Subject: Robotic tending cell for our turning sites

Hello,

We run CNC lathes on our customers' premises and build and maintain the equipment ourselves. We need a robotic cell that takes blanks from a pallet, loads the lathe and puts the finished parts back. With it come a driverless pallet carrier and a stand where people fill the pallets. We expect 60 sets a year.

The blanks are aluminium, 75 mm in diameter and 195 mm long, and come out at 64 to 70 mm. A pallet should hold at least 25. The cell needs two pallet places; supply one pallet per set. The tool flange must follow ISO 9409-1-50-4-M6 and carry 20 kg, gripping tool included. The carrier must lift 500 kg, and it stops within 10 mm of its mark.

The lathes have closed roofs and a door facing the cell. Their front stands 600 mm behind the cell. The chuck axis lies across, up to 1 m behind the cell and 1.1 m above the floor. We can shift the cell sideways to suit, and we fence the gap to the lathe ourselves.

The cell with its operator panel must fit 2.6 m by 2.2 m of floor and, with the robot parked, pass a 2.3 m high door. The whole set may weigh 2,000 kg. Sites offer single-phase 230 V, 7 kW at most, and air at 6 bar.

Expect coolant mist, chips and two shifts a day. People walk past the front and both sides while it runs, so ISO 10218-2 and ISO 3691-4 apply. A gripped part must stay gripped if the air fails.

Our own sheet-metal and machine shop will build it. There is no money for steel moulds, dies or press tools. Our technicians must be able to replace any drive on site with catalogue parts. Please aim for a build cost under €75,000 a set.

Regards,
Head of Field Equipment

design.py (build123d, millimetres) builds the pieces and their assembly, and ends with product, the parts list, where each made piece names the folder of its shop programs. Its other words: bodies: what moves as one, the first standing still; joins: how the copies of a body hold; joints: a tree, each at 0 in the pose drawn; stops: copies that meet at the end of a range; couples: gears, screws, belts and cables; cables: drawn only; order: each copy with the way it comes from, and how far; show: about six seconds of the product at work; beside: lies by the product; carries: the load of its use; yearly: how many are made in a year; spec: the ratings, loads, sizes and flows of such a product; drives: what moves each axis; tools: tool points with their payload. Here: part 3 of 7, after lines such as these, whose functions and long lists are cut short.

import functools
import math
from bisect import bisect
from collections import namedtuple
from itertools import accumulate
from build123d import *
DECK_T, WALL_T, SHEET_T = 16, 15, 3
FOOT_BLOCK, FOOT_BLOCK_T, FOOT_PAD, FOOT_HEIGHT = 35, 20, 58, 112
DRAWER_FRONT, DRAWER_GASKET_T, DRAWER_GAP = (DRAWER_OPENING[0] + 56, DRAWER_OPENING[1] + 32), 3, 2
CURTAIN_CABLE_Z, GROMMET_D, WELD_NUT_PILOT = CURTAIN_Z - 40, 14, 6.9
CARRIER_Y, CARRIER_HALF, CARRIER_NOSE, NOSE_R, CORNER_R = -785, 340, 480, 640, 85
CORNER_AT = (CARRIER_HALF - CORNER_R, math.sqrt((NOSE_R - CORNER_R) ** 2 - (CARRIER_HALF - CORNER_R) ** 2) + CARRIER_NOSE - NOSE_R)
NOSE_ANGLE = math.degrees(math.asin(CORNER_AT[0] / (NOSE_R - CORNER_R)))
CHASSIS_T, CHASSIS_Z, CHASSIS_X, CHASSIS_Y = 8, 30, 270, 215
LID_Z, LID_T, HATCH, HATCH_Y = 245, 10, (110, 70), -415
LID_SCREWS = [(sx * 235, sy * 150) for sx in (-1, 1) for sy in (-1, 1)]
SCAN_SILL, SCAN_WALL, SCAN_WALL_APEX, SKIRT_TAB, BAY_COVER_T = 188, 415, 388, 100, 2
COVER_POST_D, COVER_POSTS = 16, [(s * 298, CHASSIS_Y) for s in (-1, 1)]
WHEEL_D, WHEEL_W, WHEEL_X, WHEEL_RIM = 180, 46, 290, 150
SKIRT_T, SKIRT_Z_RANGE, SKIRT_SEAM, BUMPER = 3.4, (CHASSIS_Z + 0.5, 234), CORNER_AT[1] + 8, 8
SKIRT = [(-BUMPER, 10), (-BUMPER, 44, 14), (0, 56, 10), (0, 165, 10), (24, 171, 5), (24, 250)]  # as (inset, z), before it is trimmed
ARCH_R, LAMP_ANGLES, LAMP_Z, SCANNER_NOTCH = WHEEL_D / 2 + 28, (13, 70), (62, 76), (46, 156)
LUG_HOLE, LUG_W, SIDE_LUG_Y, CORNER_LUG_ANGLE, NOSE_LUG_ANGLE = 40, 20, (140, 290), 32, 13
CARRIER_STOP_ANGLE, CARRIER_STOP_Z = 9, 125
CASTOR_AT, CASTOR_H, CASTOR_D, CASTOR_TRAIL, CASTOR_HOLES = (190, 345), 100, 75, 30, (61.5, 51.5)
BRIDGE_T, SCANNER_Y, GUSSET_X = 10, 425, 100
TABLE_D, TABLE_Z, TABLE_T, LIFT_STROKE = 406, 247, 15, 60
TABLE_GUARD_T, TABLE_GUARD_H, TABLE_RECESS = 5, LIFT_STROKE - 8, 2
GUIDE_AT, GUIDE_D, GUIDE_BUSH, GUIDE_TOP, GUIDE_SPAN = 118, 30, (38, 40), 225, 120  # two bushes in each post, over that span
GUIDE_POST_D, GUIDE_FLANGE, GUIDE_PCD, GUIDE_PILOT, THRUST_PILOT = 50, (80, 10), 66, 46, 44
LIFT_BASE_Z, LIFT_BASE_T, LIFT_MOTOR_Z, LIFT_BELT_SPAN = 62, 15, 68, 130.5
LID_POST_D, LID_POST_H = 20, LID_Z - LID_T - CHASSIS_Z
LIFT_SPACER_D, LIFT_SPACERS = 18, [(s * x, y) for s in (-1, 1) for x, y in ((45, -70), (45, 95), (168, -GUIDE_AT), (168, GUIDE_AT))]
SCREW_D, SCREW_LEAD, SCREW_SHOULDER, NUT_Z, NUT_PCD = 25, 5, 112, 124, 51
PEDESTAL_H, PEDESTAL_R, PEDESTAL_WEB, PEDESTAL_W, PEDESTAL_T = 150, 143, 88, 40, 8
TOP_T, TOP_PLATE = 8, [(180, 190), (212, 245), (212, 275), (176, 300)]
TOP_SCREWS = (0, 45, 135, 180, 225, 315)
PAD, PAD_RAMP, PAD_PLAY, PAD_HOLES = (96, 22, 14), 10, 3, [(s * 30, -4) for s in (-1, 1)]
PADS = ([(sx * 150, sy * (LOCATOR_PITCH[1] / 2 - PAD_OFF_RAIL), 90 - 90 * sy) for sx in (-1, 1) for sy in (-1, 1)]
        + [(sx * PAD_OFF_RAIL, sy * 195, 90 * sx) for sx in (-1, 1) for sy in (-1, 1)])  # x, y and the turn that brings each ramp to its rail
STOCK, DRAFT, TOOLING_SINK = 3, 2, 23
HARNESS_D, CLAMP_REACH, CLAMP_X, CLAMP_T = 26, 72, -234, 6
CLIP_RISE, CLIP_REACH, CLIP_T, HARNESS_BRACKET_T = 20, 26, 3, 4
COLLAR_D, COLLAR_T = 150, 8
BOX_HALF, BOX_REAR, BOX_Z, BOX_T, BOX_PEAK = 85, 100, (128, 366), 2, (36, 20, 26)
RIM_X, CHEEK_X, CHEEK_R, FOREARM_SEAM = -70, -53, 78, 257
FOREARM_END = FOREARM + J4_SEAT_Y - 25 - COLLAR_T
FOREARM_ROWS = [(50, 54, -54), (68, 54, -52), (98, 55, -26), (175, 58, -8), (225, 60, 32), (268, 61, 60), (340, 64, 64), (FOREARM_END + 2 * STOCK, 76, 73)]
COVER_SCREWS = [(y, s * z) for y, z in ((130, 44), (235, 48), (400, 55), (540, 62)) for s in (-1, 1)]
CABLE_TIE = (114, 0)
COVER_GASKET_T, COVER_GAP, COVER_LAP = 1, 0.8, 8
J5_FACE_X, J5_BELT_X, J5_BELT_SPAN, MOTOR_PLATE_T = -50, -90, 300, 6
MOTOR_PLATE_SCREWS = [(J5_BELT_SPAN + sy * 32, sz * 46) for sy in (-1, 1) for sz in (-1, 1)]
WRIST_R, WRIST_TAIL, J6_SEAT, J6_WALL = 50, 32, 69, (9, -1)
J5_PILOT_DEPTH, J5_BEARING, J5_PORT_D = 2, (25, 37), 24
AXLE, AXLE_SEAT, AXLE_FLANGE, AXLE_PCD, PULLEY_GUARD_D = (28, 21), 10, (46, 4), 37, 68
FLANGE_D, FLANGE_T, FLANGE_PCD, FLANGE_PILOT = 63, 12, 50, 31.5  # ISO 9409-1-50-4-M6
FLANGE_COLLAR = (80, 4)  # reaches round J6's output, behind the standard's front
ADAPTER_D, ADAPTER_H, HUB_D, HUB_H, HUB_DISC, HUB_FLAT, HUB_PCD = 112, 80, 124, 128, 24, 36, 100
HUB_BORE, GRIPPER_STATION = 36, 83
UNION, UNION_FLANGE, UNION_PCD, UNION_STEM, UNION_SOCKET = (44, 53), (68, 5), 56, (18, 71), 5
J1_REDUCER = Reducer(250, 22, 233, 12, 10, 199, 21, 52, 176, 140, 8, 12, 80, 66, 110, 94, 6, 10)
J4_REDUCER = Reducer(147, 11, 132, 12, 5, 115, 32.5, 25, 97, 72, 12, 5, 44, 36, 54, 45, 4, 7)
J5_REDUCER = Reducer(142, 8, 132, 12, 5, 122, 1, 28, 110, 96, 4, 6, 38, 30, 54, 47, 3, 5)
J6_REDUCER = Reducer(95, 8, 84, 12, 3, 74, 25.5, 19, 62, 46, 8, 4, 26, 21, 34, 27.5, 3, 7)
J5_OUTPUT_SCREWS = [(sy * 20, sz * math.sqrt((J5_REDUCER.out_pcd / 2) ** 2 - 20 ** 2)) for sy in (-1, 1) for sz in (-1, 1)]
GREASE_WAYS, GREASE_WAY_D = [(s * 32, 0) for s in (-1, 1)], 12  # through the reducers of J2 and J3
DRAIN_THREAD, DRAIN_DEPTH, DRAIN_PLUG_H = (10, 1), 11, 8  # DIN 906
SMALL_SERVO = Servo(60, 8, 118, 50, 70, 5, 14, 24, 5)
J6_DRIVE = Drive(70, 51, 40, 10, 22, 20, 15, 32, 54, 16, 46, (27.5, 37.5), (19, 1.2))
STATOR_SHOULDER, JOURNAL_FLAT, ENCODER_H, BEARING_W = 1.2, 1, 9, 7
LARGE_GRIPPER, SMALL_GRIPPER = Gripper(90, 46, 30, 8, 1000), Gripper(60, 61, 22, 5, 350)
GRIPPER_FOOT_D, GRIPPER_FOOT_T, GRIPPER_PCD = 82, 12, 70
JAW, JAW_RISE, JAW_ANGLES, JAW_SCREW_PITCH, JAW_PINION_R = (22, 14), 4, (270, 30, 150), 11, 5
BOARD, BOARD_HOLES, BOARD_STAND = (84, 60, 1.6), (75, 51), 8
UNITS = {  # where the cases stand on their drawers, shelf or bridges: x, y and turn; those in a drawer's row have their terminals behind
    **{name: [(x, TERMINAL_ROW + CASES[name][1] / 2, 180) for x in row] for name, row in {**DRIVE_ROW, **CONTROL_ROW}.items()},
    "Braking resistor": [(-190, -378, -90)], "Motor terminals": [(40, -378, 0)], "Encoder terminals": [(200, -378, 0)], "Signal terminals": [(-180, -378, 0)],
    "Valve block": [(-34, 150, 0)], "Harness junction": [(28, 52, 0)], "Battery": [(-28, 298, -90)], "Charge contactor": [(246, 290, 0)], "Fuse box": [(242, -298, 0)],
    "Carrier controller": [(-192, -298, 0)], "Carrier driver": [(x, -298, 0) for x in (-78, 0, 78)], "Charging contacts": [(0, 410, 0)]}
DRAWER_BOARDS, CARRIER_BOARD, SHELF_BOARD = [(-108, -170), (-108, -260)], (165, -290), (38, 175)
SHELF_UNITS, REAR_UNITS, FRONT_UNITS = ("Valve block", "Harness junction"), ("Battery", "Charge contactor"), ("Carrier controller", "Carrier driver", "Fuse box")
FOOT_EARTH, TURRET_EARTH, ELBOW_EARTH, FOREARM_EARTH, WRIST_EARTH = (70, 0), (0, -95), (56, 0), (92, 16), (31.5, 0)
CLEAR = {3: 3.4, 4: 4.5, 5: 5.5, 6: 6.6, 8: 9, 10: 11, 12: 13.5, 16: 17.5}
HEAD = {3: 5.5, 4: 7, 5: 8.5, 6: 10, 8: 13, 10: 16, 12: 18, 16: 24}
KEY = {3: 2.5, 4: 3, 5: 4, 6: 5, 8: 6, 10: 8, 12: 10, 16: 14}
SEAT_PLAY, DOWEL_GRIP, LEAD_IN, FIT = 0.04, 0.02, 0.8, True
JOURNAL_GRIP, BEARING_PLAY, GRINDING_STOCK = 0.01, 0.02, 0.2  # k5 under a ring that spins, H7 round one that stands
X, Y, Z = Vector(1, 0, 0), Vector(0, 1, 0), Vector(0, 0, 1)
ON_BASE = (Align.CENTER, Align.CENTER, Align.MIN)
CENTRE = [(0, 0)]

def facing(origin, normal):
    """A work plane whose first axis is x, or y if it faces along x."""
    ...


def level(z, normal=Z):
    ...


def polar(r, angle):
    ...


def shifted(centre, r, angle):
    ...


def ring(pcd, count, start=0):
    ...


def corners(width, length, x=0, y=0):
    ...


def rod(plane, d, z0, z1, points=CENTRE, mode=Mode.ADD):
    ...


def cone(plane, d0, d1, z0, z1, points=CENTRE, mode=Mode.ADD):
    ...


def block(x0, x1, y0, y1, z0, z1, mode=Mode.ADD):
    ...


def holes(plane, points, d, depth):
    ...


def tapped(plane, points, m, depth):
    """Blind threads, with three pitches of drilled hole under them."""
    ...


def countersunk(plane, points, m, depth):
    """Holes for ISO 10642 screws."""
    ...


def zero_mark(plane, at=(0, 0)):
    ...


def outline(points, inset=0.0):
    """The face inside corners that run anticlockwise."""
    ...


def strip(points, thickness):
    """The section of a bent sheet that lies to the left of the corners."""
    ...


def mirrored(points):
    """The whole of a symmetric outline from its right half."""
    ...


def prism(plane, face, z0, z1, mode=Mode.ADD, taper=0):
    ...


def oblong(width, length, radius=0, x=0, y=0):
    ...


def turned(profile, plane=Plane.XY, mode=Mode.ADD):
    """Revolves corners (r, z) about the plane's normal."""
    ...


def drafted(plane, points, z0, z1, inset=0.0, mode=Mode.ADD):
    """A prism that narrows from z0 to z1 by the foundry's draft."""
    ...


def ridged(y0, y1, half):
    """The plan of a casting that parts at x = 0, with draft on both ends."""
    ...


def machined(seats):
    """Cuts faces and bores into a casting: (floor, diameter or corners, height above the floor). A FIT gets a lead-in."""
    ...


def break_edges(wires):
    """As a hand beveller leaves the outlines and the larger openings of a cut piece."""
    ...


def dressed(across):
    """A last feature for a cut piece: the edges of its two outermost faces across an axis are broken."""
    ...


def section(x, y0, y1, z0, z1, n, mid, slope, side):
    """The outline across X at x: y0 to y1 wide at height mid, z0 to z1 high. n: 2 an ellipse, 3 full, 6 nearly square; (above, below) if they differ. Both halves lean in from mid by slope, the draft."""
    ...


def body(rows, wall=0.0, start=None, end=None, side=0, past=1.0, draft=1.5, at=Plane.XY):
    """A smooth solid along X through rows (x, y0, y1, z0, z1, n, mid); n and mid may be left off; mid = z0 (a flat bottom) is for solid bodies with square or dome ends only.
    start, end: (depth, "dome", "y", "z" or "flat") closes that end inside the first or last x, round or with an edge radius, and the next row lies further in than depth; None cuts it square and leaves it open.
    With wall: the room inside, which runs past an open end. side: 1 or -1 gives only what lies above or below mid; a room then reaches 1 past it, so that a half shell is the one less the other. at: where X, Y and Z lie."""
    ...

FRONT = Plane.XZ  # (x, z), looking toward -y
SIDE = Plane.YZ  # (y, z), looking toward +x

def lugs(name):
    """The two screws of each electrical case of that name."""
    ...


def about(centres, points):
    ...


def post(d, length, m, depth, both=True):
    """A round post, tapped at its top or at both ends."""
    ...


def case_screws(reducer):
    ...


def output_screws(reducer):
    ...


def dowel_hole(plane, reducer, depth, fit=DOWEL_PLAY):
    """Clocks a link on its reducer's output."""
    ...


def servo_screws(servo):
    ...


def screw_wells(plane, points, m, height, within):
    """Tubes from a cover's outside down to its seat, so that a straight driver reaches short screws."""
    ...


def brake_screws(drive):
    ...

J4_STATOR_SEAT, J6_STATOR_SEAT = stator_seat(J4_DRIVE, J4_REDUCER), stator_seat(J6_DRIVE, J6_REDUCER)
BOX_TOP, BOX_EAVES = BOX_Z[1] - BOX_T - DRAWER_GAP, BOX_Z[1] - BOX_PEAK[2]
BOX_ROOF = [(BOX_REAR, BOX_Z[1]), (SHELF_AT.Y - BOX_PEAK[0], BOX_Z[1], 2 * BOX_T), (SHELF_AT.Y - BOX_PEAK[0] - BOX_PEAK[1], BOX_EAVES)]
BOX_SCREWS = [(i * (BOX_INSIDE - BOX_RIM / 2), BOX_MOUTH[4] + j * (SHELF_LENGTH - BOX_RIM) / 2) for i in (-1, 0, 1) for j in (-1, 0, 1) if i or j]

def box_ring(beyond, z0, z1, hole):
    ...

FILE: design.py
def make_box_gasket():
    return box_ring(BOX_T, BOX_TOP, BOX_TOP + DRAWER_GASKET_T, CLEAR[4])


@dressed(Axis.X)
def make_box_lid():
    """With a peak over the barrel."""
    with BuildPart() as lid:
        prism(SIDE, strip(BOX_ROOF, BOX_T), -BOX_HALF, BOX_HALF)
        holes(level(BOX_Z[1]), BOX_SCREWS, CLEAR[4], BOX_T)
    return lid.part


# ================================================================ forearm, about the wrist centre
FOREARM_BACK = facing((0, FOREARM_END, 0), Y)
FOREARM_RIM = facing((RIM_X, 0, 0), -X)
FOREARM_WEB, LINER_D = 14, 24
COVER_LUG_H = 15  # the cover's rear screws sit in short lugs, which freeze with the wall
COLLAR_MARK = facing((0, COLLAR_D / 2, 0.5), Y)
FOREARM_SEATS = [
    (FOREARM_RIM, oblong(FOREARM_END + 130, 190, 20, FOREARM_END / 2 - 35, 0), STOCK + 1),
    (FOREARM_RIM.offset(RIM_X - CHEEK_X - 4), J5_REDUCER.body + SEAT_PLAY, CHEEK_X - RIM_X + 4, FIT),
    (FOREARM_BACK, oblong(170, 170, 20), 12)]


FOREARM_PARTING = RIM_X - STOCK


@functools.cache
def forearm_room():
    parting = FOREARM_PARTING
    room = [(y, 9 - h, h - 9, parting - 10, x, 6, parting - 1) for y, h, x in
            ((160, 57, -58), (195, 58, -28), (235, 60, 20), (275, 61, 52), (340, 64, 54), (FOREARM_END - FOREARM_WEB, 75, 61))]
    with BuildPart() as trough:
        add(body(room, side=1, at=SIDE))
        cone(SIDE, 14, 22, parting - 2, 70, COVER_SCREWS[2:4], Mode.SUBTRACT)
        cone(SIDE, 14, 14.5, parting - 2, RIM_X + COVER_LUG_H, COVER_SCREWS[4:], Mode.SUBTRACT)
        for y, z in MOTOR_PLATE_SCREWS:
            drafted(SIDE, oblong(30, 46, 12, y, math.copysign(55, z)), 70, parting - 2, mode=Mode.SUBTRACT)
    return trough.part

@functools.cache
def forearm_outside():
    parting = FOREARM_PARTING
    with BuildPart() as arm:
        add(body([(y, -h, h, parting - 10, x, 6, parting) for y, h, x in FOREARM_ROWS], side=1, at=SIDE))
        turned([(0, parting), (CHEEK_R, parting), (CHEEK_R - 1, CHEEK_X, 4), (0, CHEEK_X)], SIDE)
        prism(Plane.XY, outline([(parting - 1, FOREARM_END + 5.6), (80, FOREARM_END + 2.2), (80, FOREARM_END + 9), (parting - 1, FOREARM_END + 9)]), -90, 90, Mode.SUBTRACT)  # draft
    return arm.part


@functools.cache
def forearm_casting():
    with BuildPart() as arm:
        add(forearm_outside())
        add(forearm_room(), mode=Mode.SUBTRACT)
    return arm.part


def make_forearm():
    with BuildPart() as arm:
        add(forearm_casting())
        machined(FOREARM_SEATS)
        holes(FOREARM_BACK, CENTRE, LINER_D + 0.05, FOREARM_WEB + 2)
        holes(FOREARM_BACK, output_screws(J4_REDUCER), CLEAR[5], FOREARM_WEB + 2)
        dowel_hole(FOREARM_BACK, J4_REDUCER, FOREARM_WEB + 2)
        zero_mark(SIDE.offset(CHEEK_X), (0, J5_REDUCER.pcd / 2))
        holes(FOREARM_RIM, case_screws(J5_REDUCER), J5_REDUCER.m, CHEEK_X - RIM_X + 4)
        tapped(FOREARM_RIM, COVER_SCREWS + [FOREARM_EARTH, CABLE_TIE], 4, 9)
        tapped(FOREARM_RIM, MOTOR_PLATE_SCREWS, 5, 12)
    return arm.part


def make_forearm_collar():
    """Lies on z = 0 on the J4 output; the liner that is glued into it centres the forearm."""
    r, pilot = COLLAR_D / 2, J4_REDUCER.out_d / 2 + 0.02
    with BuildPart() as collar:
        turned([(LINER_D / 2 + 0.03, 0), (pilot, 0), (pilot, -3), (r, -3), (r, COLLAR_T - 4), (r - 4, COLLAR_T), (LINER_D / 2 + 0.03, COLLAR_T)])
        holes(level(COLLAR_T), output_screws(J4_REDUCER), CLEAR[5], COLLAR_T)
        dowel_hole(level(COLLAR_T), J4_REDUCER, COLLAR_T, -DOWEL_GRIP)
        zero_mark(COLLAR_MARK)
    return collar.part


J4_LINER, J6_LINER, J6_LINER_SLOT = (LINER_D, 1.5, 170), (13, 1, 146), 4
J6_BACK, HOLDER_T, HOLDER_H = J6_DRIVE.brake_h + ENCODER_H - J6_WALL[1], 5, 14  # where J6's encoder ends, and the holder of its liner


def make_liner(size=J4_LINER):
    """Keeps the cables off the spinning shaft."""
    d, wall, length = size
    with BuildPart() as tube:
        rod(Plane.XY, d, 0, length)
        holes(level(length), CENTRE, d - 2 * wall, length)
    return tube.part


def make_wrist_liner():
    """Stands still with the wrist body; its slot keeps the stem of the rotary union from turning."""
    d, _, length = J6_LINER
    with BuildPart() as tube:
        add(make_liner(J6_LINER))
        block(-d, d, -J6_LINER_SLOT / 2, J6_LINER_SLOT / 2, length - UNION_SOCKET, length, Mode.SUBTRACT)
    return tube.part


def make_liner_holder():
    """Lies on J6's encoder and reaches over the shaft's end; its bell leads into the liner."""
    r, seat, bore = J6_DRIVE.brake / 2, J6_LINER[0] / 2 + 0.03, J6_LINER[0] / 2 - J6_LINER[1]
    with BuildPart() as holder:
        turned([(18.5, 0), (r, 0), (r, HOLDER_T), (19.5, HOLDER_T), (19.5, HOLDER_H, 3), (bore, HOLDER_H, 3), (bore, 2 * HOLDER_T), (seat, 2 * HOLDER_T),
                (seat, HOLDER_T + 0.5), (seat + 0.5, HOLDER_T), (16, HOLDER_T), (16, 1), (18.5, 1)])
        holes(level(HOLDER_T), brake_screws(J6_DRIVE), CLEAR[3], HOLDER_T)
    return holder.part


AXLE_SCREWS, AXLE_SHOULDER = ring(AXLE_PCD, 3, 90), J5_FACE_X - J5_BELT_X - BEARING_W / 2
AXLE_JOURNAL = (J5_BEARING[0] - 0.01, AXLE_SHOULDER, AXLE_SHOULDER + 2 * BEARING_W)  # g5: its ring stands to the belt's pull


def pulley_axle_blank(stock=GRINDING_STOCK):
    r, bore, flange, (d, shoulder, end) = AXLE[0] / 2, AXLE[1] / 2, AXLE_FLANGE[0] / 2, AXLE_JOURNAL
    journal, foot = (d + stock) / 2, 0.5 - AXLE_SEAT
    with BuildPart() as axle:
        turned([(bore + 1, foot), (r - 0.5, foot), (r, foot + 0.5), (r, -AXLE_FLANGE[1]), (flange, -AXLE_FLANGE[1]), (flange, -0.2), (r, -0.2), (r, shoulder), (journal, shoulder),
                (journal, end - 0.4 - stock / 2), (d / 2 - 0.4, end), (bore, end, 1.4), (bore, foot + 1)])
    return axle.part


def make_pulley_axle():
    """About the wrist body's face. It reaches through J5's input and carries the pulley's bearing in the belt's plane; the wrist's leads pass through it."""
    with BuildPart() as axle:
        add(pulley_axle_blank(0))
        countersunk(level(-0.2), AXLE_SCREWS, 3, AXLE_FLANGE[1])
    return axle.part


def make_pulley_guard():
    """Pressed onto the axle up to the bearing's inner ring; keeps the leads off the spinning pulley."""
    r, bore, hub = PULLEY_GUARD_D / 2, J5_BEARING[0] / 2 - 0.025, AXLE[0] / 2
    with BuildPart() as guard:
        turned([(bore + 0.4, 0), (hub, 0), (hub, 3.5), (r, 3.5), (r, BEARING_W - 2), (r - 2, BEARING_W), (bore, BEARING_W), (bore, 0.4)])
    return guard.part


def make_motor_plate():
    top = level(MOTOR_PLATE_T)
    with BuildPart() as plate:
        prism(Plane.XY, outline(oblong(82, 106, 7)), 0, MOTOR_PLATE_T)
        holes(top, CENTRE, SMALL_SERVO.pilot + 0.3, MOTOR_PLATE_T)
        holes(top, servo_screws(SMALL_SERVO), 6.2, MOTOR_PLATE_T)
        with BuildSketch(top) as slots:  # tension the belt
            with Locations(*[(y - J5_BELT_SPAN, z) for y, z in MOTOR_PLATE_SCREWS]):
                SlotOverall(9, 6)
        extrude(slots.sketch, amount=-MOTOR_PLATE_T, mode=Mode.SUBTRACT)
    return plate.part


COVER_ROWS = [(20, 54, -104), (140, 57, -104), (268, 61, -104), (345, 64, -104), (450, 69, -96), (FOREARM_END - 4, 76, -84)]
CAP_FACE, WRIST_CAP_SCREWS = FOREARM_RIM.offset(J5_REDUCER.flange), ring(J5_REDUCER.pcd, 3, 60)


@functools.cache
def side_cover():
    """The forearm's side cover in one, before it is parted at the seam."""
    rows = [(y, -h, h, x, RIM_X + 10, 8, RIM_X) for y, h, x in COVER_ROWS]
    room = [(y - 3 * (y > 500), 3 - h, h - 3, x + 3, RIM_X + 10, 8, RIM_X + 1) for y, h, x in COVER_ROWS]
    with BuildPart() as outer:
        add(body(rows, side=-1, draft=0, at=SIDE))
        turned([(0, 0), (CHEEK_R, 0), (CHEEK_R, 44, 24), (0, 44)], FOREARM_RIM)
    with BuildPart() as cover:
        add(outer.part)
        add(body(room, side=-1, draft=0, at=SIDE), mode=Mode.SUBTRACT)
        turned([(0, -1), (CHEEK_R - 3, -1), (CHEEK_R - 3, 41, 21), (0, 41)], FOREARM_RIM, Mode.SUBTRACT)
        screw_wells(FOREARM_RIM, COVER_SCREWS, 4, 45, outer.part)
        screw_wells(CAP_FACE.offset(-COVER_GAP), WRIST_CAP_SCREWS, 4, 45, outer.part)
        rod(CAP_FACE.offset(-COVER_GAP), J5_REDUCER.body + 1, 0, J5_REDUCER.depth + 0.5, mode=Mode.SUBTRACT)
    return cover.part


def make_wrist_cover():
    with BuildPart() as cover:
        add(side_cover())
        split(bisect_by=facing((0, FOREARM_SEAM - 0.5, 0), -Y))
    return cover.part


def seam_section(y, inset):
    half = 60.4 - inset
    return Face(SIDE * section(y, -half, half, COVER_ROWS[2][2] + inset, RIM_X + 10, 8, RIM_X, 0, -1))


def make_forearm_cover():
    """Its lip is bonded into the wrist cover, so that the seam is a closed groove."""
    with BuildPart() as lip:
        extrude(seam_section(FOREARM_SEAM - COVER_LAP, 3.3), COVER_LAP + 1, Y)
        extrude(seam_section(FOREARM_SEAM + 0.5, 1.5), 5, Y)
        extrude(seam_section(FOREARM_SEAM - COVER_LAP, 5.3), COVER_LAP + 6, Y, mode=Mode.SUBTRACT)
    with BuildPart() as cover:
        add(side_cover())
        split(bisect_by=facing((0, FOREARM_SEAM + 0.5, 0), Y))
        add(lip.part)
    return cover.part


def make_cover_gasket():
    """Lies between the forearm's rim and its covers, as (y, z)."""
    def band(inset):
        upper = [(y - inset * (y > 500), h - inset) for y, h, _ in COVER_ROWS]
        return outline([(y, -h) for y, h in upper] + upper[::-1])
    with BuildPart() as gasket:
        for inset, mode in ((0, Mode.ADD), (6, Mode.SUBTRACT)):
            prism(Plane.XY, band(inset), 0, COVER_GASKET_T, mode)
            rod(Plane.XY, 2 * (CHEEK_R - inset), 0, COVER_GASKET_T, mode=mode)
        for y, z in COVER_SCREWS:
            prism(Plane.XY, outline(oblong(12, 16, 4, y, z + math.copysign(2, z))), 0, COVER_GASKET_T)
        holes(level(COVER_GASKET_T), COVER_SCREWS, CLEAR[4], COVER_GASKET_T)
    return gasket.part


# ================================================================ wrist body and tool, about the wrist centre
J6_AXIS = facing((0, 0, 0), -Y)
J5_FACE, WRIST_BACK, WRIST_SCREW_FACE = facing((J5_FACE_X, 0, 0), -X), facing((0, WRIST_TAIL, 0), Y), facing((12, 0, 0), X)
WRIST_WALL, TAIL_SCREWS = facing((0, -J6_WALL[1], 0), Y), ring(84, 4, 45)
WRIST_MARK = facing((J5_FACE_X + 5, 0, 59), Z)
WRIST_SEATS = [
    (J6_AXIS.offset(J6_SEAT), 2 * WRIST_R + 4, STOCK + 3),
    (J6_AXIS.offset(J6_SEAT - J6_REDUCER.depth - 1), J6_REDUCER.body + SEAT_PLAY, J6_REDUCER.depth + 1, FIT),
    (J6_AXIS.offset(J6_SEAT - J6_STATOR_SEAT), J6_DRIVE.stator, J6_STATOR_SEAT - J6_REDUCER.depth - 1, FIT),
    (J6_AXIS.offset(J6_WALL[0]), J6_DRIVE.stator - 2 * STATOR_SHOULDER, J6_SEAT - J6_WALL[0] - J6_STATOR_SEAT),
    (J6_AXIS.offset(J6_WALL[0] - BEARING_W), J6_DRIVE.bearing + BEARING_PLAY, BEARING_W, FIT),
    (WRIST_BACK, 2 * WRIST_R + 36, 2 * STOCK),
    (WRIST_WALL, 72, WRIST_TAIL),
    (WRIST_BACK.offset(-WRIST_TAIL - J6_WALL[0]), J6_DRIVE.bearing - 3, 12),
    (J5_FACE.offset(J5_PILOT_DEPTH), 130, STOCK + 1),
    (J5_FACE, J5_REDUCER.out_d + SEAT_PLAY, J5_PILOT_DEPTH, FIT),
    (J5_FACE.offset(-AXLE_FLANGE[1]), AXLE_FLANGE[0] + 1, AXLE_FLANGE[1]),
    (J5_FACE.offset(-AXLE_SEAT), AXLE[0] + SEAT_PLAY, AXLE_SEAT - AXLE_FLANGE[1], FIT),
    (J5_FACE.offset(-21), J5_PORT_D, 21 - AXLE_SEAT)]


@functools.cache
def wrist_room():
    with BuildPart() as room:
        turned([(0, -WRIST_TAIL - 5.5), (31, -WRIST_TAIL - 5.5), (31, J6_WALL[1] - STOCK, 3), (11, J6_WALL[1] - STOCK), (11, J6_WALL[0] + STOCK), (31, J6_WALL[0] + STOCK, 3), (31, J6_SEAT + 5.5), (0, J6_SEAT + 5.5)], J6_AXIS)
    return room.part


@functools.cache
def wrist_outside():
    rim = J5_FACE_X - J5_PILOT_DEPTH - STOCK
    with BuildPart() as wrist:
        turned([(0, rim), (58.5, rim), (60, 0), (59, 24, 10), (0, 24)], SIDE)
        rod(J6_AXIS, 2 * WRIST_R, -WRIST_TAIL - 2 * STOCK, J6_SEAT + 2 * STOCK)
        prism(Plane.XY, ridged(-J6_SEAT - 2, WRIST_TAIL + 2, 60), -62, 62, Mode.INTERSECT)
    return wrist.part


@functools.cache
def wrist_body_casting():
    with BuildPart() as wrist:
        add(wrist_outside())
        add(wrist_room(), mode=Mode.SUBTRACT)
    return wrist.part


def make_wrist_body():
    with BuildPart() as wrist:
        add(wrist_body_casting())
        machined(WRIST_SEATS)
        holes(WRIST_SCREW_FACE, J5_OUTPUT_SCREWS, CLEAR[6], 70)
        rod(WRIST_SCREW_FACE, 11, 0, 30, J5_OUTPUT_SCREWS, Mode.SUBTRACT)
        tapped(J6_AXIS.offset(J6_SEAT), case_screws(J6_REDUCER), J6_REDUCER.m, 10)
        holes(J6_AXIS.offset(J6_WALL[0]), brake_screws(J6_DRIVE), 3, 10)
        holes(WRIST_WALL, [WRIST_EARTH], 4, J6_WALL[0] - J6_WALL[1])
        tapped(WRIST_BACK, TAIL_SCREWS, 4, 8)
        dowel_hole(J5_FACE, J5_REDUCER, 7)
        tapped(J5_FACE.offset(-AXLE_FLANGE[1]), AXLE_SCREWS, 3, 7.5)
        zero_mark(WRIST_MARK)
    return wrist.part


def make_tail_cap():
    with BuildPart() as cap:
        turned([(36, 0), (WRIST_R, 0), (WRIST_R, 5), (37.5, 5), (37.5, 20), (32, 26), (0, 26), (0, 23), (30, 23), (34, 19), (34, 2)])
        holes(level(5), TAIL_SCREWS, CLEAR[4], 5)
    return cap.part


FLANGE_SCREWS, FLANGE_PIN = ring(FLANGE_PCD, 4, 45), [(0, FLANGE_PCD / 2)]
FLANGE_MARK, ADAPTER_BORE, UNION_SCREWS = facing((0, FLANGE_COLLAR[0] / 2, 0), Y), 20, ring(UNION_PCD, 3, 90)
HUB_SCREWS, GRIPPER_ANGLES = ring(HUB_PCD, 3, 90), (90, 210, 330)


def make_tool_flange():
    r, pilot, bore = FLANGE_D / 2, J6_REDUCER.out_d / 2 + 0.02, J6_LINER[0] / 2 + 0.25
    collar, step = FLANGE_COLLAR[0] / 2, FLANGE_COLLAR[1]
    with BuildPart() as flange:
        turned([(bore, 0), (pilot, 0), (pilot, -3), (collar, -3), (collar, step), (r, step), (r, FLANGE_T - 1), (r - 1, FLANGE_T), (FLANGE_PILOT / 2, FLANGE_T), (FLANGE_PILOT / 2, FLANGE_T - 4), (bore, FLANGE_T - 4)])
        holes(level(FLANGE_T), output_screws(J6_REDUCER), CLEAR[4], FLANGE_T)
        holes(level(FLANGE_T), output_screws(J6_REDUCER), 7.5, 5)
        holes(level(FLANGE_T), FLANGE_SCREWS, 6, FLANGE_T)
        holes(level(FLANGE_T), FLANGE_PIN, 6 - DOWEL_GRIP, FLANGE_T)
        dowel_hole(level(FLANGE_T), J6_REDUCER, FLANGE_T, -DOWEL_GRIP)
        zero_mark(FLANGE_MARK)
    return flange.part


def make_tool_adapter():
    r, spigot = ADAPTER_D / 2, FLANGE_PILOT / 2 - 0.02
    with BuildPart() as adapter:
        turned([(ADAPTER_BORE / 2, -3), (spigot - 0.5, -3), (spigot, -2.5), (spigot, 0), (r - 8, 0), (r, 8), (r, ADAPTER_H), (36, ADAPTER_H), (36, 12), (ADAPTER_BORE / 2, 12)])
        holes(level(12), FLANGE_SCREWS, CLEAR[6], 12)
        holes(level(12), FLANGE_PIN, 6.02, 12)
        tapped(level(ADAPTER_H), HUB_SCREWS, 6, 14)
    return adapter.part


def hub_flat(angle):
    """A gripper's seat: x runs across the hub's axis, y along it."""
    return Plane(origin=(*polar(HUB_FLAT, angle), GRIPPER_STATION), x_dir=(*polar(1, angle + 90), 0), z_dir=(*polar(1, angle), 0))


GRIPPER_SCREWS = ring(GRIPPER_PCD, 3, JAW_ANGLES[0] + 60)
GRIPPERS = (SMALL_GRIPPER, LARGE_GRIPPER, LARGE_GRIPPER)


def hub_blank():
    r, bore = HUB_D / 2, HUB_BORE / 2
    with BuildPart() as hub:
        turned([(bore, -3), (35.5, -3), (35.98, -2.5), (35.98, 0), (r - 2, 0), (r, 2), (r, HUB_H - 3), (r - 3, HUB_H), (bore + 1, HUB_H), (bore, HUB_H - 1)])
    return hub.part


def make_tool_hub():
    with BuildPart() as hub:
        add(hub_blank())
        holes(level(HUB_DISC), HUB_SCREWS, CLEAR[6], HUB_DISC)
        tapped(level(-3, -Z), UNION_SCREWS, 4, 9)
        for angle in GRIPPER_ANGLES:
            prism(hub_flat(angle), outline(oblong(HUB_D, HUB_H, 0, 0, HUB_DISC - GRIPPER_STATION + HUB_H / 2)), 0, 30, Mode.SUBTRACT)
            tapped(hub_flat(angle), GRIPPER_SCREWS, 5, 10)
            holes(hub_flat(angle), CENTRE, 10, HUB_FLAT - HUB_BORE / 2 + 4)
    return hub.part


FINGER_FOOT, FINGER_FACE = 8, 14
FINGER_SCREWS = [(s * JAW_SCREW_PITCH / 2, 0) for s in (-1, 1)]


def finger(reach, height, width, heel, tip):
    """Stands on its jaw at the origin; +x is outward. heel and tip are the radii of its back."""
    with BuildPart() as claw:
        prism(FRONT, outline([(-JAW[0] / 2, 0), (reach, 0, heel), (reach, height, tip), (FINGER_FACE, height, 2), (FINGER_FACE, FINGER_FOOT, 4.2), (-JAW[0] / 2, FINGER_FOOT)]), -width / 2, width / 2)
        holes(level(FINGER_FOOT), FINGER_SCREWS, CLEAR[4], FINGER_FOOT)
    return claw.part


def make_finger():
    """Three close on a blank after 6.5 of their 8; with one along the pallet's rows, all pass its neighbours by 3."""
    return finger(57, 38, 20, 14, 18)


def make_small_finger():
    """For turned parts of 64 to 70 diameter."""
    return finger(24, 26, 14, 3, 6)


# ================================================================ carrier, about its centre on the floor
NOSE_CENTRE = (0, CARRIER_NOSE - NOSE_R)
CASTORS = corners(2 * CASTOR_AT[0], 2 * CASTOR_AT[1])
GUIDES = corners(2 * GUIDE_AT, 2 * GUIDE_AT)
WHEEL_SCREWS, GEARBOX_SCREWS = ring(44, 6), corners(82, 82)
HATCH_SCREWS = [(s * (HATCH[0] / 2 - 10), HATCH_Y) for s in (-1, 1)]
NUT_SCREWS, THRUST_SCREWS, SWITCH_SCREWS = ring(NUT_PCD, 4, 45), ring(70, 4, 45), [(s * 12, -74) for s in (-1, 1)]
SCANNER_SCREWS = [(s * 42, 0) for s in (-1, 1)]
SIDE_LUGS = [(CARRIER_HALF - LUG_HOLE, s * y, 0) for y in SIDE_LUG_Y for s in (-1, 1)]  # x, y and the way it faces
NOSE_LUGS = [(*shifted(NOSE_CENTRE, NOSE_R - LUG_HOLE, angle), angle) for angle in (90 - NOSE_LUG_ANGLE, 90 + NOSE_LUG_ANGLE)]
CORNER_LUGS = [(*shifted((s * CORNER_AT[0], CORNER_AT[1]), CORNER_R - LUG_HOLE, angle), angle) for s, angle in ((1, CORNER_LUG_ANGLE), (-1, 180 - CORNER_LUG_ANGLE))]
SKIRT_SCREWS = [(s * x, s * y) for s in (1, -1) for x, y, _ in SIDE_LUGS + NOSE_LUGS + CORNER_LUGS]


def carrier_plan(inset):
    """Straight sides, bowed ends and round corners."""
    r = CORNER_R - inset
    a, b, c = shifted(CORNER_AT, r, 0), shifted(CORNER_AT, r, 30), shifted(CORNER_AT, r, 90 - NOSE_ANGLE)
    at = lambda p, sx, sy: (sx * p[0], sy * p[1])
    edges = [Edge.make_line(at(a, s, -1), at(a, s, 1)) for s in (-1, 1)]
    edges += [Edge.make_three_point_arc(at(c, -1, s), (0, s * (CARRIER_NOSE - inset)), at(c, 1, s)) for s in (-1, 1)]
    edges += [Edge.make_three_point_arc(*(at(p, sx, sy) for p in (a, b, c))) for sx in (-1, 1) for sy in (-1, 1)]
    return Face(Wire(edges))


@dressed(Axis.Z)
def make_chassis_floor():
    top = level(CHASSIS_T)
    with BuildPart() as floor:
        prism(Plane.XY, carrier_plan(-5), 0, CHASSIS_T)
        for s in (-1, 1):
            prism(Plane.XY, outline(oblong(140, 164, 8, s * (WHEEL_X + 60), 0)), 0, CHASSIS_T, Mode.SUBTRACT)
        holes(top, CASTORS, 2 * CASTOR_TRAIL + CASTOR_D + 15, CHASSIS_T)
        holes(top, LIFT_SPACERS, 8, CHASSIS_T)
        holes(top, SKIRT_SCREWS, 5, CHASSIS_T)
        holes(top, lugs("Charging contacts"), 4, CHASSIS_T)
        holes(top, [(40, UNITS["Charging contacts"][0][1])], 14, CHASSIS_T)
    return floor.part


def make_chassis_side():
    face = SIDE.offset(CHASSIS_T / 2)
    with BuildPart() as side:
        prism(face, outline(oblong(2 * CHASSIS_Y, SCAN_SILL - CHASSIS_Z, 0, 0, (SCAN_SILL + CHASSIS_Z) / 2)), -CHASSIS_T, 0)
        holes(face, [(0, WHEEL_D / 2)], 76.5, CHASSIS_T)
        holes(face, [(y, z + WHEEL_D / 2) for y, z in GEARBOX_SCREWS], CLEAR[8], CHASSIS_T)
    return side.part


PORT_X, PORT_Z, PORT_D = (50, 212), 148, 44
CHASSIS_PORTS = [(s * x, PORT_Z) for s in (-1, 1) for x in PORT_X]


def make_chassis_end():
    face = FRONT.offset(CHASSIS_T / 2)
    with BuildPart() as end:
        prism(face, outline(oblong(2 * (CHASSIS_X - CHASSIS_T), SCAN_SILL - CHASSIS_Z, 0, 0, (SCAN_SILL + CHASSIS_Z) / 2)), -CHASSIS_T, 0)
        holes(face, CHASSIS_PORTS, PORT_D, CHASSIS_T)
    return end.part


def make_rear_bridge(way=1):
    """Carries two castors below it, and a scanner and the electrical units on top."""
    top = level(BRIDGE_T)
    shape = mirrored([(CHASSIS_X, CHASSIS_Y), (CHASSIS_X, 386, 20), (56, 386, 10), (56, SCANNER_Y + 30, 10)])
    with BuildPart() as bridge:
        prism(Plane.XY, outline([(way * p[0], way * p[1], *p[2:]) for p in shape]), 0, BRIDGE_T)
        holes(top, [p for s in (-1, 1) for p in corners(*CASTOR_HOLES, s * CASTOR_AT[0], way * CASTOR_AT[1])], 8, BRIDGE_T)
        holes(top, [(x, way * SCANNER_Y) for x, _ in SCANNER_SCREWS], 4, BRIDGE_T)
        holes(top, [p for name in (REAR_UNITS if way > 0 else FRONT_UNITS) for p in lugs(name)], 4, BRIDGE_T)
        if way < 0:
            holes(top, corners(*BOARD_HOLES, *CARRIER_BOARD), 3, BRIDGE_T)
    return bridge.part


def make_front_bridge():
    return make_rear_bridge(-1)


def make_bridge_gusset():
    with BuildPart() as gusset:
        prism(SIDE, outline([(CHASSIS_Y, CHASSIS_Z), (330, CHASSIS_Z), (380, CASTOR_H - 14), (380, CASTOR_H), (CHASSIS_Y, CASTOR_H)]), -CHASSIS_T / 2, CHASSIS_T / 2)
    return gusset.part


def make_lid_post():
    return post(LID_POST_D, LID_POST_H, 6, 16, False)


def make_cover_post():
    return post(COVER_POST_D, SCAN_SILL - CHASSIS_Z, 5, 12, False)


def scan_wall_path(inset=0):
    reach, apex = SCAN_WALL - inset, SCAN_WALL_APEX - inset
    return mirrored([(reach - SKIRT_TAB - 9, SKIRT_TAB + 9), (reach - apex, apex, 2 * BAY_COVER_T)])


def make_bay_cover():
    """The floor of the scanners' slot: it reaches over the skirts and closes the bay under it."""
    with BuildPart() as cover:
        prism(Plane.XY, carrier_plan(SKIRT[-1][0]), 0, BAY_COVER_T)
        block(-CARRIER_HALF, CARRIER_HALF, -CARRIER_NOSE, SKIRT_TAB + 7, 0, BAY_COVER_T, Mode.SUBTRACT)
        prism(Plane.XY, outline([(SCAN_WALL - 13, 0), *scan_wall_path(13)[1:3], (13 - SCAN_WALL, 0)]), 0, BAY_COVER_T, Mode.SUBTRACT)
        prism(Plane.XY, outline(oblong(66, 132, 32, 0, SCANNER_Y + 33)), 0, BAY_COVER_T, Mode.SUBTRACT)
        holes(level(BAY_COVER_T), COVER_POSTS, CLEAR[5], BAY_COVER_T)
    return cover.part


def make_scan_wall():
    """The back of the slot, from the bay cover up to the lid."""
    with BuildPart() as wall:
        prism(Plane.XY, strip(scan_wall_path(), BAY_COVER_T), 0, LID_Z - LID_T - SCAN_SILL - BAY_COVER_T)
    return wall.part


def skirt_section(radius, wall):
    """All that lies behind the skirt's outer face, or behind its wall, as (distance from the centre, z)."""
    return outline([(radius - inset, *rest) for inset, *rest in SKIRT + [(60 + 2 * wall, 260), (60 + 2 * wall, 0)]], wall)


WHEEL_FACE = facing((CARRIER_HALF, 0, WHEEL_D / 2), X)
SCAN_SLOTS = [oblong(300, 80, 6.5, s * (SKIRT_TAB + 150), SCAN_SILL + 40) for s in (-1, 1)]  # as (y, z)


def side_form(wall=0.0):
    with BuildPart() as form:
        prism(FRONT, skirt_section(CARRIER_HALF, wall), -SKIRT_SEAM - 30, SKIRT_SEAM + 30)
        with BuildPart():
            turned([(0, -40), (ARCH_R + 12 - wall, -40), (ARCH_R - 2 - 0.7 * wall, -wall, 10 - wall), (0, -wall)], WHEEL_FACE)
            block(0, CARRIER_HALF, -2 * ARCH_R, 2 * ARCH_R, WHEEL_D / 2, LID_Z, Mode.INTERSECT)
    return form.part


def make_side_skirt():
    with BuildPart() as skirt:
        add(side_form())
        add(side_form(SKIRT_T), mode=Mode.SUBTRACT)
        block(0, CARRIER_HALF + BUMPER, 0.5 - SKIRT_SEAM, SKIRT_SEAM - 0.5, *SKIRT_Z_RANGE, Mode.INTERSECT)
        rod(WHEEL_FACE, WHEEL_D + 10, -40, 20, mode=Mode.SUBTRACT)
        for slot in SCAN_SLOTS:
            prism(SIDE, outline(slot), 0, CARRIER_HALF, Mode.SUBTRACT)
    return skirt.part


def round_the_nose(section_at, mode=Mode.ADD):
    """Sweeps a section through both corners and the bowed end."""
    corner, left = 90 - NOSE_ANGLE, (-CORNER_AT[0], CORNER_AT[1])
    for centre, radius, start, angle in ((CORNER_AT, CORNER_R, 0, corner), (NOSE_CENTRE, NOSE_R, corner, 2 * NOSE_ANGLE), (left, CORNER_R, 180 - corner, corner)):
        plane = Plane(origin=(*centre, 0), x_dir=(*polar(1, start), 0), z_dir=(*polar(1, start - 90), 0))
        revolve(plane * section_at(radius), Axis((*centre, 0), Z), angle, mode=mode)


def end_form(wall=0.0):
    low, high = LAMP_Z[0] - wall / 6, LAMP_Z[1] + wall / 6
    with BuildPart() as lamps:  # a recess round each corner, with a ramp at both ends
        round_the_nose(lambda r: outline([(r - wall + out, z) for out, z in ((0.5, low - 1.5), (0.5, high + 1.5), (-1, high - 3), (-1, low + 3))]))
        ends = shifted(CORNER_AT, CORNER_R - wall, LAMP_ANGLES[0]), shifted(NOSE_CENTRE, NOSE_R - wall, LAMP_ANGLES[1])
        block(-400, 400, 0, ends[0][1] - 7, 0, LID_Z, Mode.SUBTRACT)
        block(6 - ends[1][0], ends[1][0] - 6, 0, 500, 0, LID_Z, Mode.SUBTRACT)
        for (x, y), angle in zip(ends, (LAMP_ANGLES[0] + 12, LAMP_ANGLES[1] - 10)):
            with Locations(Location((x, y, 0), (0, 0, angle)), Location((-x, y, 0), (0, 0, 180 - angle))):
                Box(20, 24, LID_Z, align=(Align.MAX, Align.CENTER, Align.MIN), mode=Mode.SUBTRACT)
    with BuildPart() as form:
        round_the_nose(lambda r: skirt_section(r, wall))
        add(lamps.part, mode=Mode.SUBTRACT)
    return form.part


def nose_seat(angle):
    return Plane(origin=(*shifted(NOSE_CENTRE, NOSE_R, angle), CARRIER_STOP_Z), x_dir=Z, z_dir=(*polar(1, angle), 0))


CARRIER_STOP_SEAT, BATTERY_SWITCH_SEAT = nose_seat(90 + CARRIER_STOP_ANGLE), nose_seat(90 - CARRIER_STOP_ANGLE)


def make_end_skirt():
    half, sill = SCANNER_NOTCH
    with BuildPart() as skirt:
        add(end_form())
        add(end_form(SKIRT_T), mode=Mode.SUBTRACT)
        block(-400, 400, SKIRT_SEAM, 500, SKIRT_Z_RANGE[0], SCAN_SILL - 0.3, Mode.INTERSECT)
        prism(FRONT, outline(oblong(2 * half, 120, 12, 0, sill + 60)), -500, -SKIRT_SEAM, Mode.SUBTRACT)  # lets the scanner's window be wiped
        holes(CARRIER_STOP_SEAT.offset(1), CENTRE, 22.5, SKIRT_T + 2)
    return skirt.part


def make_rear_skirt():
    """An end skirt that also carries the battery's switch."""
    with BuildPart() as skirt:
        add(make_end_skirt())
        holes(BATTERY_SWITCH_SEAT.offset(1), CENTRE, 22.5, SKIRT_T + 2)
    return skirt.part


def make_skirt_lug(radius=NOSE_R):
    """Glued behind a skirt; stands about its screw, with the skirt toward +x."""
    reach, r = LUG_HOLE + BUMPER - SKIRT_T, radius + BUMPER - SKIRT_T
    with BuildPart() as lug:
        prism(FRONT, outline([(-9, 0), (reach, 0), (reach, 10), (reach - 8, 10), (reach - 12, 6), (-9, 6)]), -LUG_W / 2, LUG_W / 2)
        rod(Plane.XY, 2 * r, 0, 11, [(reach - r, 0)], Mode.INTERSECT)
        holes(level(6), CENTRE, CLEAR[5], 6)
    return lug.part


def make_corner_lug():
    return make_skirt_lug(CORNER_R)


LID_CHAMFER, HATCH_SEAT = 4, (level(LID_T - SHEET_T), oblong(HATCH[0] + 2, HATCH[1] + 2, 9, 0, HATCH_Y), SHEET_T)


def lid_blank():
    with BuildPart() as plate:
        prism(Plane.XY, carrier_plan(0), 0, LID_T)
        holes(level(LID_T), CENTRE, TABLE_D + 4, LID_T)
        prism(Plane.XY, outline(oblong(HATCH[0] - 40, HATCH[1] - 20, 9, 0, HATCH_Y)), 0, LID_T, Mode.SUBTRACT)
    return plate.part


def make_carrier_lid():
    top = level(LID_T)
    with BuildPart() as lid:
        add(lid_blank())
        faces = lid.faces().sort_by(Axis.Z)
        break_edges([faces[0].outer_wire(), max(faces[-1].inner_wires(), key=lambda wire: wire.length)])
        chamfer(lid.faces().sort_by(Axis.Z)[-1].outer_wire().edges(), LID_CHAMFER)
        machined([HATCH_SEAT])
        holes(top, HATCH_SCREWS, 3, LID_T)
        countersunk(top, LID_SCREWS, 6, LID_T)
    return lid.part


def make_hatch():
    with BuildPart() as hatch:
        prism(Plane.XY, outline(oblong(*HATCH, 8, 0, HATCH_Y)), 0, SHEET_T)
        countersunk(level(SHEET_T), HATCH_SCREWS, 3, SHEET_T)
    return hatch.part


def make_wheel_hub():
    r = WHEEL_RIM / 2
    with BuildPart() as hub:
        turned([(0, 0), (30.02, 0), (30.02, -3), (40, -3), (40, 0), (r - 1, 0), (r, 1), (r, WHEEL_W - 1), (r - 1, WHEEL_W), (r - 9, WHEEL_W), (r - 12, 12), (0, 12)])
        holes(level(12), WHEEL_SCREWS, CLEAR[6], 12)
        holes(level(12), CENTRE, 6, 12)
    return hub.part


def make_wheel_cap():
    with BuildPart() as cap:
        turned([(0, 12), (11, 12), (11, WHEEL_W + 0.5), (WHEEL_D / 2 - 3, WHEEL_W + 0.5), (WHEEL_D / 2 - 3, WHEEL_W + 4.5, 3), (0, WHEEL_W + 4.5)])
        holes(level(WHEEL_W + 4.5), CENTRE, CLEAR[6], WHEEL_W)
        holes(level(WHEEL_W + 4.5), CENTRE, 12, WHEEL_W + 4.5 - 18)
    return cap.part

LIFT_MOTOR_SCREWS = [(x, y + LIFT_BELT_SPAN) for x, y in servo_screws(SMALL_SERVO)]
GUIDE_SCREWS = ring(GUIDE_PCD, 4, 45)
LIFT_BASE_SEATS = [
    (level(LIFT_MOTOR_Z - LIFT_BASE_Z), oblong(68, 68, 8, 0, LIFT_BELT_SPAN), LIFT_BASE_T),
    (facing((0, LIFT_BELT_SPAN, -0.5), Z), SMALL_SERVO.pilot + 1, LIFT_MOTOR_Z - LIFT_BASE_Z + 0.5),
    *[(facing((x, y, -0.5), Z), d + SEAT_PLAY, LIFT_BASE_T + 0.5, FIT) for x, y, d in [(0, 0, THRUST_PILOT), *((x, y, GUIDE_PILOT) for x, y in GUIDES)]]]


def lift_base_blank():
    near, far = GUIDE_AT - 42, GUIDE_AT + 42
    with BuildPart() as plate:
        prism(Plane.XY, outline(mirrored([(180, -far, 10), (180, -near, 10), (58, -near, 10), (58, near, 10), (180, near, 10), (180, far, 10), (70, far, 10), (50, 176, 10)])), 0, LIFT_BASE_T)
    return plate.part


def make_lift_base():
    """The seats of the screw's bearing and of all four guides are bored in one clamping."""
    top = level(LIFT_BASE_T)
    with BuildPart() as base:
        add(lift_base_blank())
        machined(LIFT_BASE_SEATS)
        holes(top, LIFT_MOTOR_SCREWS, 6.6, LIFT_BASE_T)
        holes(top, THRUST_SCREWS + about(GUIDES, GUIDE_SCREWS), 6, LIFT_BASE_T)
        holes(top, SWITCH_SCREWS, 4, LIFT_BASE_T)
        holes(top, LIFT_SPACERS, CLEAR[8], LIFT_BASE_T)
    return base.part


def make_lift_spacer():
    with BuildPart() as spacer:
        rod(Plane.XY, LIFT_SPACER_D, 0, LIFT_BASE_Z - CHASSIS_Z)
        holes(level(0, -Z), CENTRE, CLEAR[8], LIFT_BASE_Z)
    return spacer.part


SWITCH_Y, SWITCH_Z = -52, (NUT_Z - 5, NUT_Z - 5 + LIFT_STROKE)


def make_switch_bracket():
    foot = LIFT_BASE_Z + LIFT_BASE_T
    with BuildPart() as bracket:
        prism(SIDE, strip([(-84, foot), (SWITCH_Y, foot, 6), (SWITCH_Y, SWITCH_Z[1] + 16)], SHEET_T), -20, 20)
        holes(level(foot + SHEET_T), SWITCH_SCREWS, CLEAR[4], SHEET_T)
        holes(FRONT.offset(SHEET_T - SWITCH_Y), [(0, z) for z in SWITCH_Z], 12, SHEET_T)
    return bracket.part


TABLE_UNDER, NUT_TUBE_D = TABLE_Z - TABLE_T, 64
GUIDE_LENGTH = TABLE_UNDER + TABLE_RECESS - (GUIDE_TOP - GUIDE_SPAN - LIFT_STROKE)
TABLE_SEATS = [(facing((x, y, TABLE_RECESS), -Z), d + 0.02, TABLE_RECESS, FIT) for x, y, d in [(0, 0, NUT_TUBE_D), *((x, y, GUIDE_D) for x, y in GUIDES)]]


def make_guide_post():
    """Stands on z = 0, with its pilot in the lift base; a bush is pressed up to a shoulder from each end."""
    r, pilot, seat, bore = GUIDE_POST_D / 2, GUIDE_PILOT / 2, GUIDE_BUSH[0] / 2 - 0.02, GUIDE_D / 2 + 1
    top, (flange, flange_t) = GUIDE_TOP - LIFT_BASE_Z - LIFT_BASE_T, GUIDE_FLANGE
    upper, lower = top - GUIDE_BUSH[1], top - GUIDE_SPAN + GUIDE_BUSH[1]
    with BuildPart() as guide:
        turned([(seat + 0.5, -5), (pilot - 0.5, -5), (pilot, -4.5), (pilot, 0), (flange / 2, 0), (flange / 2, flange_t), (r, flange_t), (r, top - 0.5), (r - 0.5, top),
                (seat + 0.5, top), (seat, top - 0.5), (seat, upper), (bore, upper), (bore, lower), (seat, lower), (seat, -4.5)])
        holes(level(flange_t), GUIDE_SCREWS, CLEAR[6], flange_t)
    return guide.part


def make_guide_rod():
    return post(GUIDE_D - 0.04, GUIDE_LENGTH, 12, 26, False)


def make_nut_tube():
    top, r = TABLE_UNDER + TABLE_RECESS - NUT_Z, NUT_TUBE_D / 2 - 0.02
    with BuildPart() as tube:
        turned([(20.6, 0), (r, 0), (r, top - 0.5), (r - 0.5, top), (20.1, top), (20.1, 0.5)])
        tapped(level(0, -Z), NUT_SCREWS, 6, 13)
        tapped(level(top), NUT_SCREWS, 6, 15)
    return tube.part


def table_blank():
    with BuildPart() as disc:
        rod(Plane.XY, TABLE_D, 0, TABLE_T)
    return disc.part


@dressed(Axis.Z)
def make_lift_table():
    top = level(TABLE_T)
    with BuildPart() as table:
        add(table_blank())
        machined(TABLE_SEATS)
        countersunk(top, GUIDES, 12, TABLE_T)
        countersunk(top, NUT_SCREWS, 6, TABLE_T)
        holes(top, ring(2 * PEDESTAL_R, 8), 8, TABLE_T)
    return table.part


def make_table_guard():
    """Hangs from the table's rim and fills the lid's opening over the whole stroke, so that no finger gets under the table."""
    with BuildPart() as guard:
        rod(Plane.XY, TABLE_D, -TABLE_GUARD_H, 0)
        holes(Plane.XY, CENTRE, TABLE_D - 2 * TABLE_GUARD_T, TABLE_GUARD_H)
    return guard.part


def make_pedestal_bracket():
    tip, bend = PEDESTAL_R + 17, 2 * PEDESTAL_T
    with BuildPart() as bracket:
        prism(FRONT, strip([(tip, PEDESTAL_H), (PEDESTAL_WEB, PEDESTAL_H, bend), (PEDESTAL_WEB, 0, bend), (tip, 0)], PEDESTAL_T), -PEDESTAL_W / 2, PEDESTAL_W / 2)
        holes(level(PEDESTAL_T), [(PEDESTAL_R, 0)], CLEAR[8], PEDESTAL_T)
        holes(level(PEDESTAL_H), [(PEDESTAL_R, 0)], CLEAR[8], PEDESTAL_T)
    return bracket.part


TOP_PLATE_SCREWS = [polar(PEDESTAL_R, a) for a in TOP_SCREWS]
PAD_SCREWS = [shifted(shifted((x, y), u, turn), v, turn + 90) for x, y, turn in PADS for u, v in PAD_HOLES]


@dressed(Axis.Z)
def make_top_plate():
    top = level(TOP_T)
    with BuildPart() as plate:
        prism(Plane.XY, outline(mirrored([(x, -y, 14) for x, y in reversed(TOP_PLATE)] + [(x, y, 14) for x, y in TOP_PLATE])), 0, TOP_T)
        holes(top, TOP_PLATE_SCREWS, CLEAR[8], TOP_T)
        holes(top, ring(PEDESTAL_R, 4, 45), 15, TOP_T)
        holes(top, CENTRE, 26, TOP_T)
        holes(top, PAD_SCREWS, CLEAR[4], TOP_T)
    return plate.part


def make_pad():
    """Its ramp, on +y, leads a rail of the pallet onto the top plate from up to 13 off."""
    length, width, height = PAD
    with BuildPart() as pad:
        prism(Plane.XY, outline(oblong(length, width, 6)), 0, height)
        prism(SIDE, outline([(width / 2, height - PAD_RAMP), (width / 2, height), (width / 2 - PAD_RAMP, height)]), -length, length, Mode.SUBTRACT)
        tapped(level(0, -Z), [(x, -y) for x, y in PAD_HOLES], 4, 9)
    return pad.part


def make_output_board():
    with BuildPart() as board:
        Box(*BOARD, align=ON_BASE)
        holes(level(BOARD[2]), corners(*BOARD_HOLES), 3.2, BOARD[2])
    return board.part


# ================================================================ bought parts
def hexagon(across):
    return outline(ring(across / math.cos(math.pi / 6), 6))


def screw(standard, m, length):
    with BuildPart() as bolt:
        if standard == "ISO10642":
            turned([(0, -length), (m / 2, -length), (m / 2, -0.62 * m), (1.12 * m, 0), (0, 0)])
            prism(Plane.XY, hexagon(0.62 * m), -0.4 * m, 0, Mode.SUBTRACT)
        elif standard == "ISO7380":
            turned([(0, -length), (m / 2, -length), (m / 2, 0), (0.875 * m, 0), (0.875 * m, 0.1 * m), (0.7 * m, 0.35 * m), (0.4 * m, 0.55 * m), (0, 0.55 * m)])
            prism(Plane.XY, hexagon(0.62 * m), 0.15 * m, m, Mode.SUBTRACT)
        else:
            turned([(0, -length), (m / 2, -length), (m / 2, 0), (HEAD[m] / 2, 0), (HEAD[m] / 2, 0.9 * m), (HEAD[m] / 2 - 0.1 * m, m), (0, m)])
            prism(Plane.XY, hexagon(KEY[m]), 0.45 * m, m, Mode.SUBTRACT)
    return bolt.part


def sleeve(outer, inner, z0, z1):
    with BuildPart() as part:
        turned([(inner / 2, z0), (outer / 2, z0), (outer / 2, z1), (inner / 2, z1)])
    return part.part


def make_drain_plug():
    with BuildPart() as stopper:
        rod(Plane.XY, DRAIN_THREAD[0], -DRAIN_PLUG_H, 0)
        prism(Plane.XY, hexagon(5), -4, 0, Mode.SUBTRACT)
    return stopper.part


def round_part(profile):
    with BuildPart() as part:
        turned(profile)
    return part.part


def make_levelling_foot():
    r = FOOT_PAD / 2
    return round_part([(0, 0), (r, 0), (r, 12, 5), (r - 10, 20), (11, 24), (8, 30), (8, FOOT_HEIGHT), (0, FOOT_HEIGHT)])


def nut(m, across, height):
    with BuildPart() as part:
        prism(Plane.XY, hexagon(across), 0, height)
        holes(level(height), CENTRE, m, height)
    return part.part


def make_weld_nut():
    """Its pilot, above z = 0, centres it in the sheet."""
    with BuildPart() as part:
        prism(Plane.XY, hexagon(11), -5, 0)
        rod(Plane.XY, WELD_NUT_PILOT, 0, 0.7)
        holes(level(0.7), CENTRE, 5, 5.7)
    return part.part


def make_cable_tie():
    """Stands about its screw, and holds the wrist's leads between the twist of J4 and that of J5."""
    loop = oblong(29, 10.4, 4.5, 0, 18.2)
    with BuildPart() as tie:
        block(-6, 16, -6, 6, 0, 4)
        block(10, 16, -6, 6, 4, 14)
        prism(SIDE, outline(loop), 10.6, 15.4)
        prism(SIDE, outline(loop, 1.4), 10.6, 15.4, Mode.SUBTRACT)
        holes(level(4), CENTRE, CLEAR[4], 4)
    return tie.part


def make_harness_clip():
    """The harness runs through it along y, and its screw stands on +x."""
    way = facing((0, 0, CLIP_RISE), Y)
    with BuildPart() as clip:
        block(-8, CLIP_REACH + 8, -8, 8, 0, CLIP_T)
        block(-8, 8, -8, 8, 0, CLIP_RISE)
        rod(way, HARNESS_D + 8, -8, 8)
        rod(way, HARNESS_D - 0.4, -8, 8, mode=Mode.SUBTRACT)
        holes(level(CLIP_T), [(CLIP_REACH, 0)], CLEAR[5], CLIP_T)
    return clip.part


def make_rotary_union():
    """The housing, which turns with the tool; its flange lies on z = 0, and its sealed pilot closes the hub's bore."""
    (d, length), (flange, t), stem, pilot = UNION, UNION_FLANGE, UNION_STEM[0] / 2 + 0.05, HUB_BORE / 2 - 0.02
    with BuildPart() as housing:
        turned([(stem, -length), (d / 2, -length), (d / 2, -t), (flange / 2, -t), (flange / 2, 0), (pilot, 0), (pilot, 3.5), (pilot - 0.5, 4), (0, 4),
                (0, -9.9), (stem + 5, -9.9), (stem + 5, 6.9 - length), (stem, 6.9 - length)])
        holes(level(-t, -Z), UNION_SCREWS, CLEAR[4], t)
    return housing.part


def make_union_stem():
    """Its socket takes the wrist's liner, with two lugs in the liner's slot."""
    r, end, socket_r, collar = UNION_STEM[0] / 2, -UNION_STEM[1], J6_LINER[0] / 2 + 0.05, 7 - UNION[1]
    with BuildPart() as stem:
        turned([(socket_r + LEAD_IN, end), (r, end), (r, collar), (r + 5, collar), (r + 5, -10), (0, -10), (0, end + UNION_SOCKET), (socket_r, end + UNION_SOCKET), (socket_r, end + LEAD_IN)])
        for s in (-1, 1):
            prism(Plane.XY, outline(oblong(2, J6_LINER_SLOT - 0.1, 0, s * socket_r, 0)), end + 1, end + UNION_SOCKET)
    return stem.part


def flanged_screw(m, length):
    """ISO 7380-2."""
    with BuildPart() as bolt:
        add(screw("ISO7380", m, length))
        rod(Plane.XY, 2.25 * m + 0.4, 0, 0.14 * m)
    return bolt.part


def slot_block():
    """In a 10 mm slot whose mouth lies on z = 0."""
    with BuildPart() as head:
        prism(FRONT, outline(mirrored([(5.2, -13), (9.6, -8.6), (9.6, -5), (4.8, -5), (4.8, -1.5)])), -10, 10)
    return head.part


def make_slot_nut():
    with BuildPart() as part:
        add(slot_block())
        holes(Plane.XY, CENTRE, 6, 13)
    return part.part


def make_slot_bolt():
    with BuildPart() as bolt:
        add(slot_block())
        rod(Plane.XY, 8, -2, 10)
    return bolt.part


def reducer_case(r):
    """The flange seats on z = 0 and the output looks up."""
    with BuildPart() as case:
        inner, rim, top = r.shaft / 2 + 0.45, r.body / 2, r.face - 4
        turned([(inner, -r.depth), (rim - 0.8, -r.depth), (rim, 0.8 - r.depth), (rim, 0), (r.od / 2, 0), (r.od / 2, r.flange), (rim, r.flange), (rim, top - 0.8), (rim - 0.8, top),
                (r.out_d / 2 + 0.05, top), (r.out_d / 2 + 0.05, 2), (inner, 2)])
        holes(level(r.flange), case_screws(r), CLEAR[r.m], r.flange)
        if not r.bore:
            holes(level(2), GREASE_WAYS, GREASE_WAY_D, r.depth + 2)
        if r is J5_REDUCER:
            holes(level(r.flange), WRIST_CAP_SCREWS, 4, r.flange)
        elif r is not J4_REDUCER:
            side = -1 if r is J1_REDUCER else 1
            zero_mark(facing((0, side * r.od / 2, r.flange / 2), Y * side))
    return case.part
